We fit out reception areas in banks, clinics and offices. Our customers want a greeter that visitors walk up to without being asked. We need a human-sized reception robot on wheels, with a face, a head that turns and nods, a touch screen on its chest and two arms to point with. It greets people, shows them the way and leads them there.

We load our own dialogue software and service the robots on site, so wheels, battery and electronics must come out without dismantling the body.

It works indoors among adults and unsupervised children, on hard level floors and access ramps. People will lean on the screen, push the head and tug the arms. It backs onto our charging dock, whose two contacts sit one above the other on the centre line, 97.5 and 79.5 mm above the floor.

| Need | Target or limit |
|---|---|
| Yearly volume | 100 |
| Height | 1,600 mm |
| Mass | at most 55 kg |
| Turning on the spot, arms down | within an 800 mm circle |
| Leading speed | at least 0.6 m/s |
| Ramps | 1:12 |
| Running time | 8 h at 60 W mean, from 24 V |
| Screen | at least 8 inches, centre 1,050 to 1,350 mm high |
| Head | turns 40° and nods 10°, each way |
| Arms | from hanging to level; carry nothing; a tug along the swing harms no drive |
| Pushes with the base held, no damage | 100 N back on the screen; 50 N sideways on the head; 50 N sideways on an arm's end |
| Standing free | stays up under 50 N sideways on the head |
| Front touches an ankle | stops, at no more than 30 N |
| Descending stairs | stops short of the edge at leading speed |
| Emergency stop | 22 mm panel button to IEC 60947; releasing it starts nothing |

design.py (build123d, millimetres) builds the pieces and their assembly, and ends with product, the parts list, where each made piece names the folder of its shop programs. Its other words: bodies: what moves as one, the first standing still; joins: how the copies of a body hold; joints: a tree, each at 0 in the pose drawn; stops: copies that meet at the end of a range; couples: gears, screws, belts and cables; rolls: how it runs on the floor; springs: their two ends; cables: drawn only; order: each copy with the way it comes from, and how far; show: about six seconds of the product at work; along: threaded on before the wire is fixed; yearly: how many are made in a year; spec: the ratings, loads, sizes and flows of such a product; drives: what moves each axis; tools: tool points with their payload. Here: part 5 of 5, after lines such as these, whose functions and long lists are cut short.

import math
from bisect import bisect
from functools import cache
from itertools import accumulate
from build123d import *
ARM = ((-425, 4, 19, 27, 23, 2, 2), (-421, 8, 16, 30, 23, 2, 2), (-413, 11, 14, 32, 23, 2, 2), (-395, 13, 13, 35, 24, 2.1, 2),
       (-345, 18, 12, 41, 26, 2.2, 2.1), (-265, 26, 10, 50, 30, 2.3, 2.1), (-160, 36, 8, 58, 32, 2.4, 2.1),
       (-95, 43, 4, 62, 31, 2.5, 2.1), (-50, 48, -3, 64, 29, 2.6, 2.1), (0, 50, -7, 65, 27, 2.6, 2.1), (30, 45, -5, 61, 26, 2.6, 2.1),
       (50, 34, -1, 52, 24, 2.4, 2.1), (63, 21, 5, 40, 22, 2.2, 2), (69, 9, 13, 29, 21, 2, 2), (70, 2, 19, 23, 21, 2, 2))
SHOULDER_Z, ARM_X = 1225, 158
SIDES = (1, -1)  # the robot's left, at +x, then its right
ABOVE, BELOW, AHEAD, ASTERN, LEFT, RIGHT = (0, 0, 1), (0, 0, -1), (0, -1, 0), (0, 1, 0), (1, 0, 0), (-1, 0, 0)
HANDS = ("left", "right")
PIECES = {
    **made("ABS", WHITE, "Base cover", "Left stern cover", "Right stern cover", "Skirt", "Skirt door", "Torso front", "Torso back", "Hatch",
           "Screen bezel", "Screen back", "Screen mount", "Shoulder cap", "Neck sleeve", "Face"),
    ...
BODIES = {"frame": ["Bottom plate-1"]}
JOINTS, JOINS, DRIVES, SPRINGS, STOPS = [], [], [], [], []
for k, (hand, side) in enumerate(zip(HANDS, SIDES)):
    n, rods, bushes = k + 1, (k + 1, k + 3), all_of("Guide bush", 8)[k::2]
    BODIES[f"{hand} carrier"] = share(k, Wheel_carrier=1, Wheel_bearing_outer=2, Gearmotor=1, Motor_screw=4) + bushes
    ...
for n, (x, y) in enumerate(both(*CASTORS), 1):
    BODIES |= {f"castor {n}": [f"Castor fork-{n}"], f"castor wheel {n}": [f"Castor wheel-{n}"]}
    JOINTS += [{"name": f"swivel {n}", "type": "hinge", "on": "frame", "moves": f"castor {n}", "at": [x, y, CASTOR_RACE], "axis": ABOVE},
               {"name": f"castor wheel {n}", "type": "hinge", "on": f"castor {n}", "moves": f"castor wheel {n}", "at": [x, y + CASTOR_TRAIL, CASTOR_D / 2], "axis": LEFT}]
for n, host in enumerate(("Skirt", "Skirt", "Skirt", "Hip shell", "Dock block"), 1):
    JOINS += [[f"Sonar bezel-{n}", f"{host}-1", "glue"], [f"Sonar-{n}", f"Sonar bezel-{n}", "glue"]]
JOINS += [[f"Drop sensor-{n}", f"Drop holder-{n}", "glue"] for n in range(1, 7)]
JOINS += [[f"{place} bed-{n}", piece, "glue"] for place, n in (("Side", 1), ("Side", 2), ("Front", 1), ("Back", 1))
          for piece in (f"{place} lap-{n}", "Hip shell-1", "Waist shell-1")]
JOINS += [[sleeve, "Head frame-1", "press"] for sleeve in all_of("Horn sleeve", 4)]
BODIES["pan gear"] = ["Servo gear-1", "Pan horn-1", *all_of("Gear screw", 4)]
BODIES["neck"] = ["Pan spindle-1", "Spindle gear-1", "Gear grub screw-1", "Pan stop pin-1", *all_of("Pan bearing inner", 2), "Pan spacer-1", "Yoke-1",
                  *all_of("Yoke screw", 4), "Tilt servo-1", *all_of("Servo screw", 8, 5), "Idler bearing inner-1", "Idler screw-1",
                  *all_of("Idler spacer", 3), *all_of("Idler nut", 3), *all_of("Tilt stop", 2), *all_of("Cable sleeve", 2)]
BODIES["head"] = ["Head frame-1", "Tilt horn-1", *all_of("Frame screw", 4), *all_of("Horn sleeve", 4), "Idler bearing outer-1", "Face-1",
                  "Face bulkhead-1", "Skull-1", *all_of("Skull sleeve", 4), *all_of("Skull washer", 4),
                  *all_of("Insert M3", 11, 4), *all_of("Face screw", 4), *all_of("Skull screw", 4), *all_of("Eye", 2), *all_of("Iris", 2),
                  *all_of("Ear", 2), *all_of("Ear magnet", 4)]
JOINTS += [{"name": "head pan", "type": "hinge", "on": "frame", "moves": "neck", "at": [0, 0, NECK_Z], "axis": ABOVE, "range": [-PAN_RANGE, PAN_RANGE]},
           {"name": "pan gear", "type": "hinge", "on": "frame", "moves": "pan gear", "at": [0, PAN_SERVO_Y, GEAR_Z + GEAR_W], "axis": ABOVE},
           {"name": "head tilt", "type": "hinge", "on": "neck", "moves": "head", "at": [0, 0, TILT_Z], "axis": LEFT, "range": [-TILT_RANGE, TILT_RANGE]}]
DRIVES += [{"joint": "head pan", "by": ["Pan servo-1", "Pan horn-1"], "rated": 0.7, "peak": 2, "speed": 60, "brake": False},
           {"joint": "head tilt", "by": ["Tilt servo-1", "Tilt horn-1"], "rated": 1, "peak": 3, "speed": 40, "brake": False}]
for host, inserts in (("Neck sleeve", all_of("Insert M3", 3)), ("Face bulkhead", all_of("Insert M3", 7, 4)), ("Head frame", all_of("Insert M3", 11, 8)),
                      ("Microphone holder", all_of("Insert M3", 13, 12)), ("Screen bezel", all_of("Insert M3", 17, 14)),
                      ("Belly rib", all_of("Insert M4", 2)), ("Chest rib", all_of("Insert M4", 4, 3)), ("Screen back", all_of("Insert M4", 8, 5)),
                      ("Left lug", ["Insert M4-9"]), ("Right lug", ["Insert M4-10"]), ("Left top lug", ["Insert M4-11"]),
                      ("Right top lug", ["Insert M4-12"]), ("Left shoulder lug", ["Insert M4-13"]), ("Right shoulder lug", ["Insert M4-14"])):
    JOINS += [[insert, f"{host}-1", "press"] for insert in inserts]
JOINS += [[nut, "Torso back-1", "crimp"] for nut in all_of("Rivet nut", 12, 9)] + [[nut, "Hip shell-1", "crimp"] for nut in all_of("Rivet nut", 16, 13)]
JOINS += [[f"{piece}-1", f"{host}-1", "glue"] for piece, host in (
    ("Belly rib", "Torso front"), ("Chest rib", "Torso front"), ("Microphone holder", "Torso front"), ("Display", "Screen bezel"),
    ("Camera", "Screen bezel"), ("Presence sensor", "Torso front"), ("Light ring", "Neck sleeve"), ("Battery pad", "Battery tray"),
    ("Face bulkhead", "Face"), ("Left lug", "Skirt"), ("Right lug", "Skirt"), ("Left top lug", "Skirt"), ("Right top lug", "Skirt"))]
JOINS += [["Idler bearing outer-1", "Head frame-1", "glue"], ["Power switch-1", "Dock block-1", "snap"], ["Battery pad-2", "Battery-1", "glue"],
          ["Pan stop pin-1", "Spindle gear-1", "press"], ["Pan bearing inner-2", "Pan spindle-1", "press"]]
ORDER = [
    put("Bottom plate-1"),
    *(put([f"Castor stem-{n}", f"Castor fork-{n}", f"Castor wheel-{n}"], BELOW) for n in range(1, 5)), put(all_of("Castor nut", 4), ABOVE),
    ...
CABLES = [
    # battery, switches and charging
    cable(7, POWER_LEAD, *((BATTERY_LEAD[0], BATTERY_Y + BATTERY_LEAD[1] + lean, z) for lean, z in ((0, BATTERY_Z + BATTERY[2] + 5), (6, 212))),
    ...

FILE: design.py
product = {
    "name": "Humanoid reception robot",
    "yearly": 100,
    "pieces": PIECES,
    "bodies": BODIES,
    "joins": JOINS,
    "joints": JOINTS,
    "stops": STOPS,
    "couples": [{"follows": "pan gear", "drive": "head pan", "ratio": -1, "between": ["Servo gear-1", "Spindle gear-1"]}],
    "springs": SPRINGS,
    "drives": DRIVES,
    # The arms only point: they have no hands and carry nothing.
    "tools": [{"on": f"{hand.title()} arm-1", "at": [side * (ARM_X + ARM[0][4]), 0, SHOULDER_Z + ARM[0][0]], "payload_kg": 0} for hand, side in zip(HANDS, SIDES)],
    "rolls": {"along": AHEAD, "wheels": [*([f"{hand} wheel", f"Drive wheel-{k}"] for k, hand in enumerate(HANDS, 1)),
                                         *([f"castor wheel {n}", f"Castor wheel-{n}"] for n in range(1, 5))]},
    "cables": CABLES,
    "order": ORDER,
    "show": [{"move": {"roll": 400}, "seconds": 1.2},
             {"light": True, "move": {"head tilt": 15, "left shoulder": 25, "right shoulder": 25}, "seconds": 0.7},
             {"move": {"head tilt": -8, "head pan": 45, "left shoulder": 90, "right shoulder": -15}, "seconds": 1.5},
             {"move": {"head pan": -45, "left shoulder": -15, "right shoulder": 90}, "seconds": 2},
             {"move": {"roll": 800, "head tilt": 0, "head pan": 0, "left shoulder": 0, "right shoulder": 0}, "seconds": 1.6}],
    "spec": {"grams": 44500, "size": [None, None, 1600], "volts": 24, "watts": 60, "run_hours": 8,
             # What screen, head, arm and column bear, with the base held: a visitor's hand on the screen, on the head and, sideways, on an arm's end.
             # Standing free, its weight restores 88 to 95 N m sideways, as the castors trail: that hand on the head asks 75, and leans it by 2.4 degrees.
             # Ahead and astern it restores 65 to 86 N m, and gives way on its wheels first, whose controller holds with 35 N more than the slope asks.
             "loads": [{"on": "Screen bezel-1", "newtons": 100, "way": ASTERN}, {"on": "Skull-1", "newtons": 50, "way": LEFT},
                       {"on": "Left arm-1", "newtons": 50, "way": LEFT, "at": [ARM_X + ARM[3][4], 0, SHOULDER_Z + ARM[3][0]]}]},
}
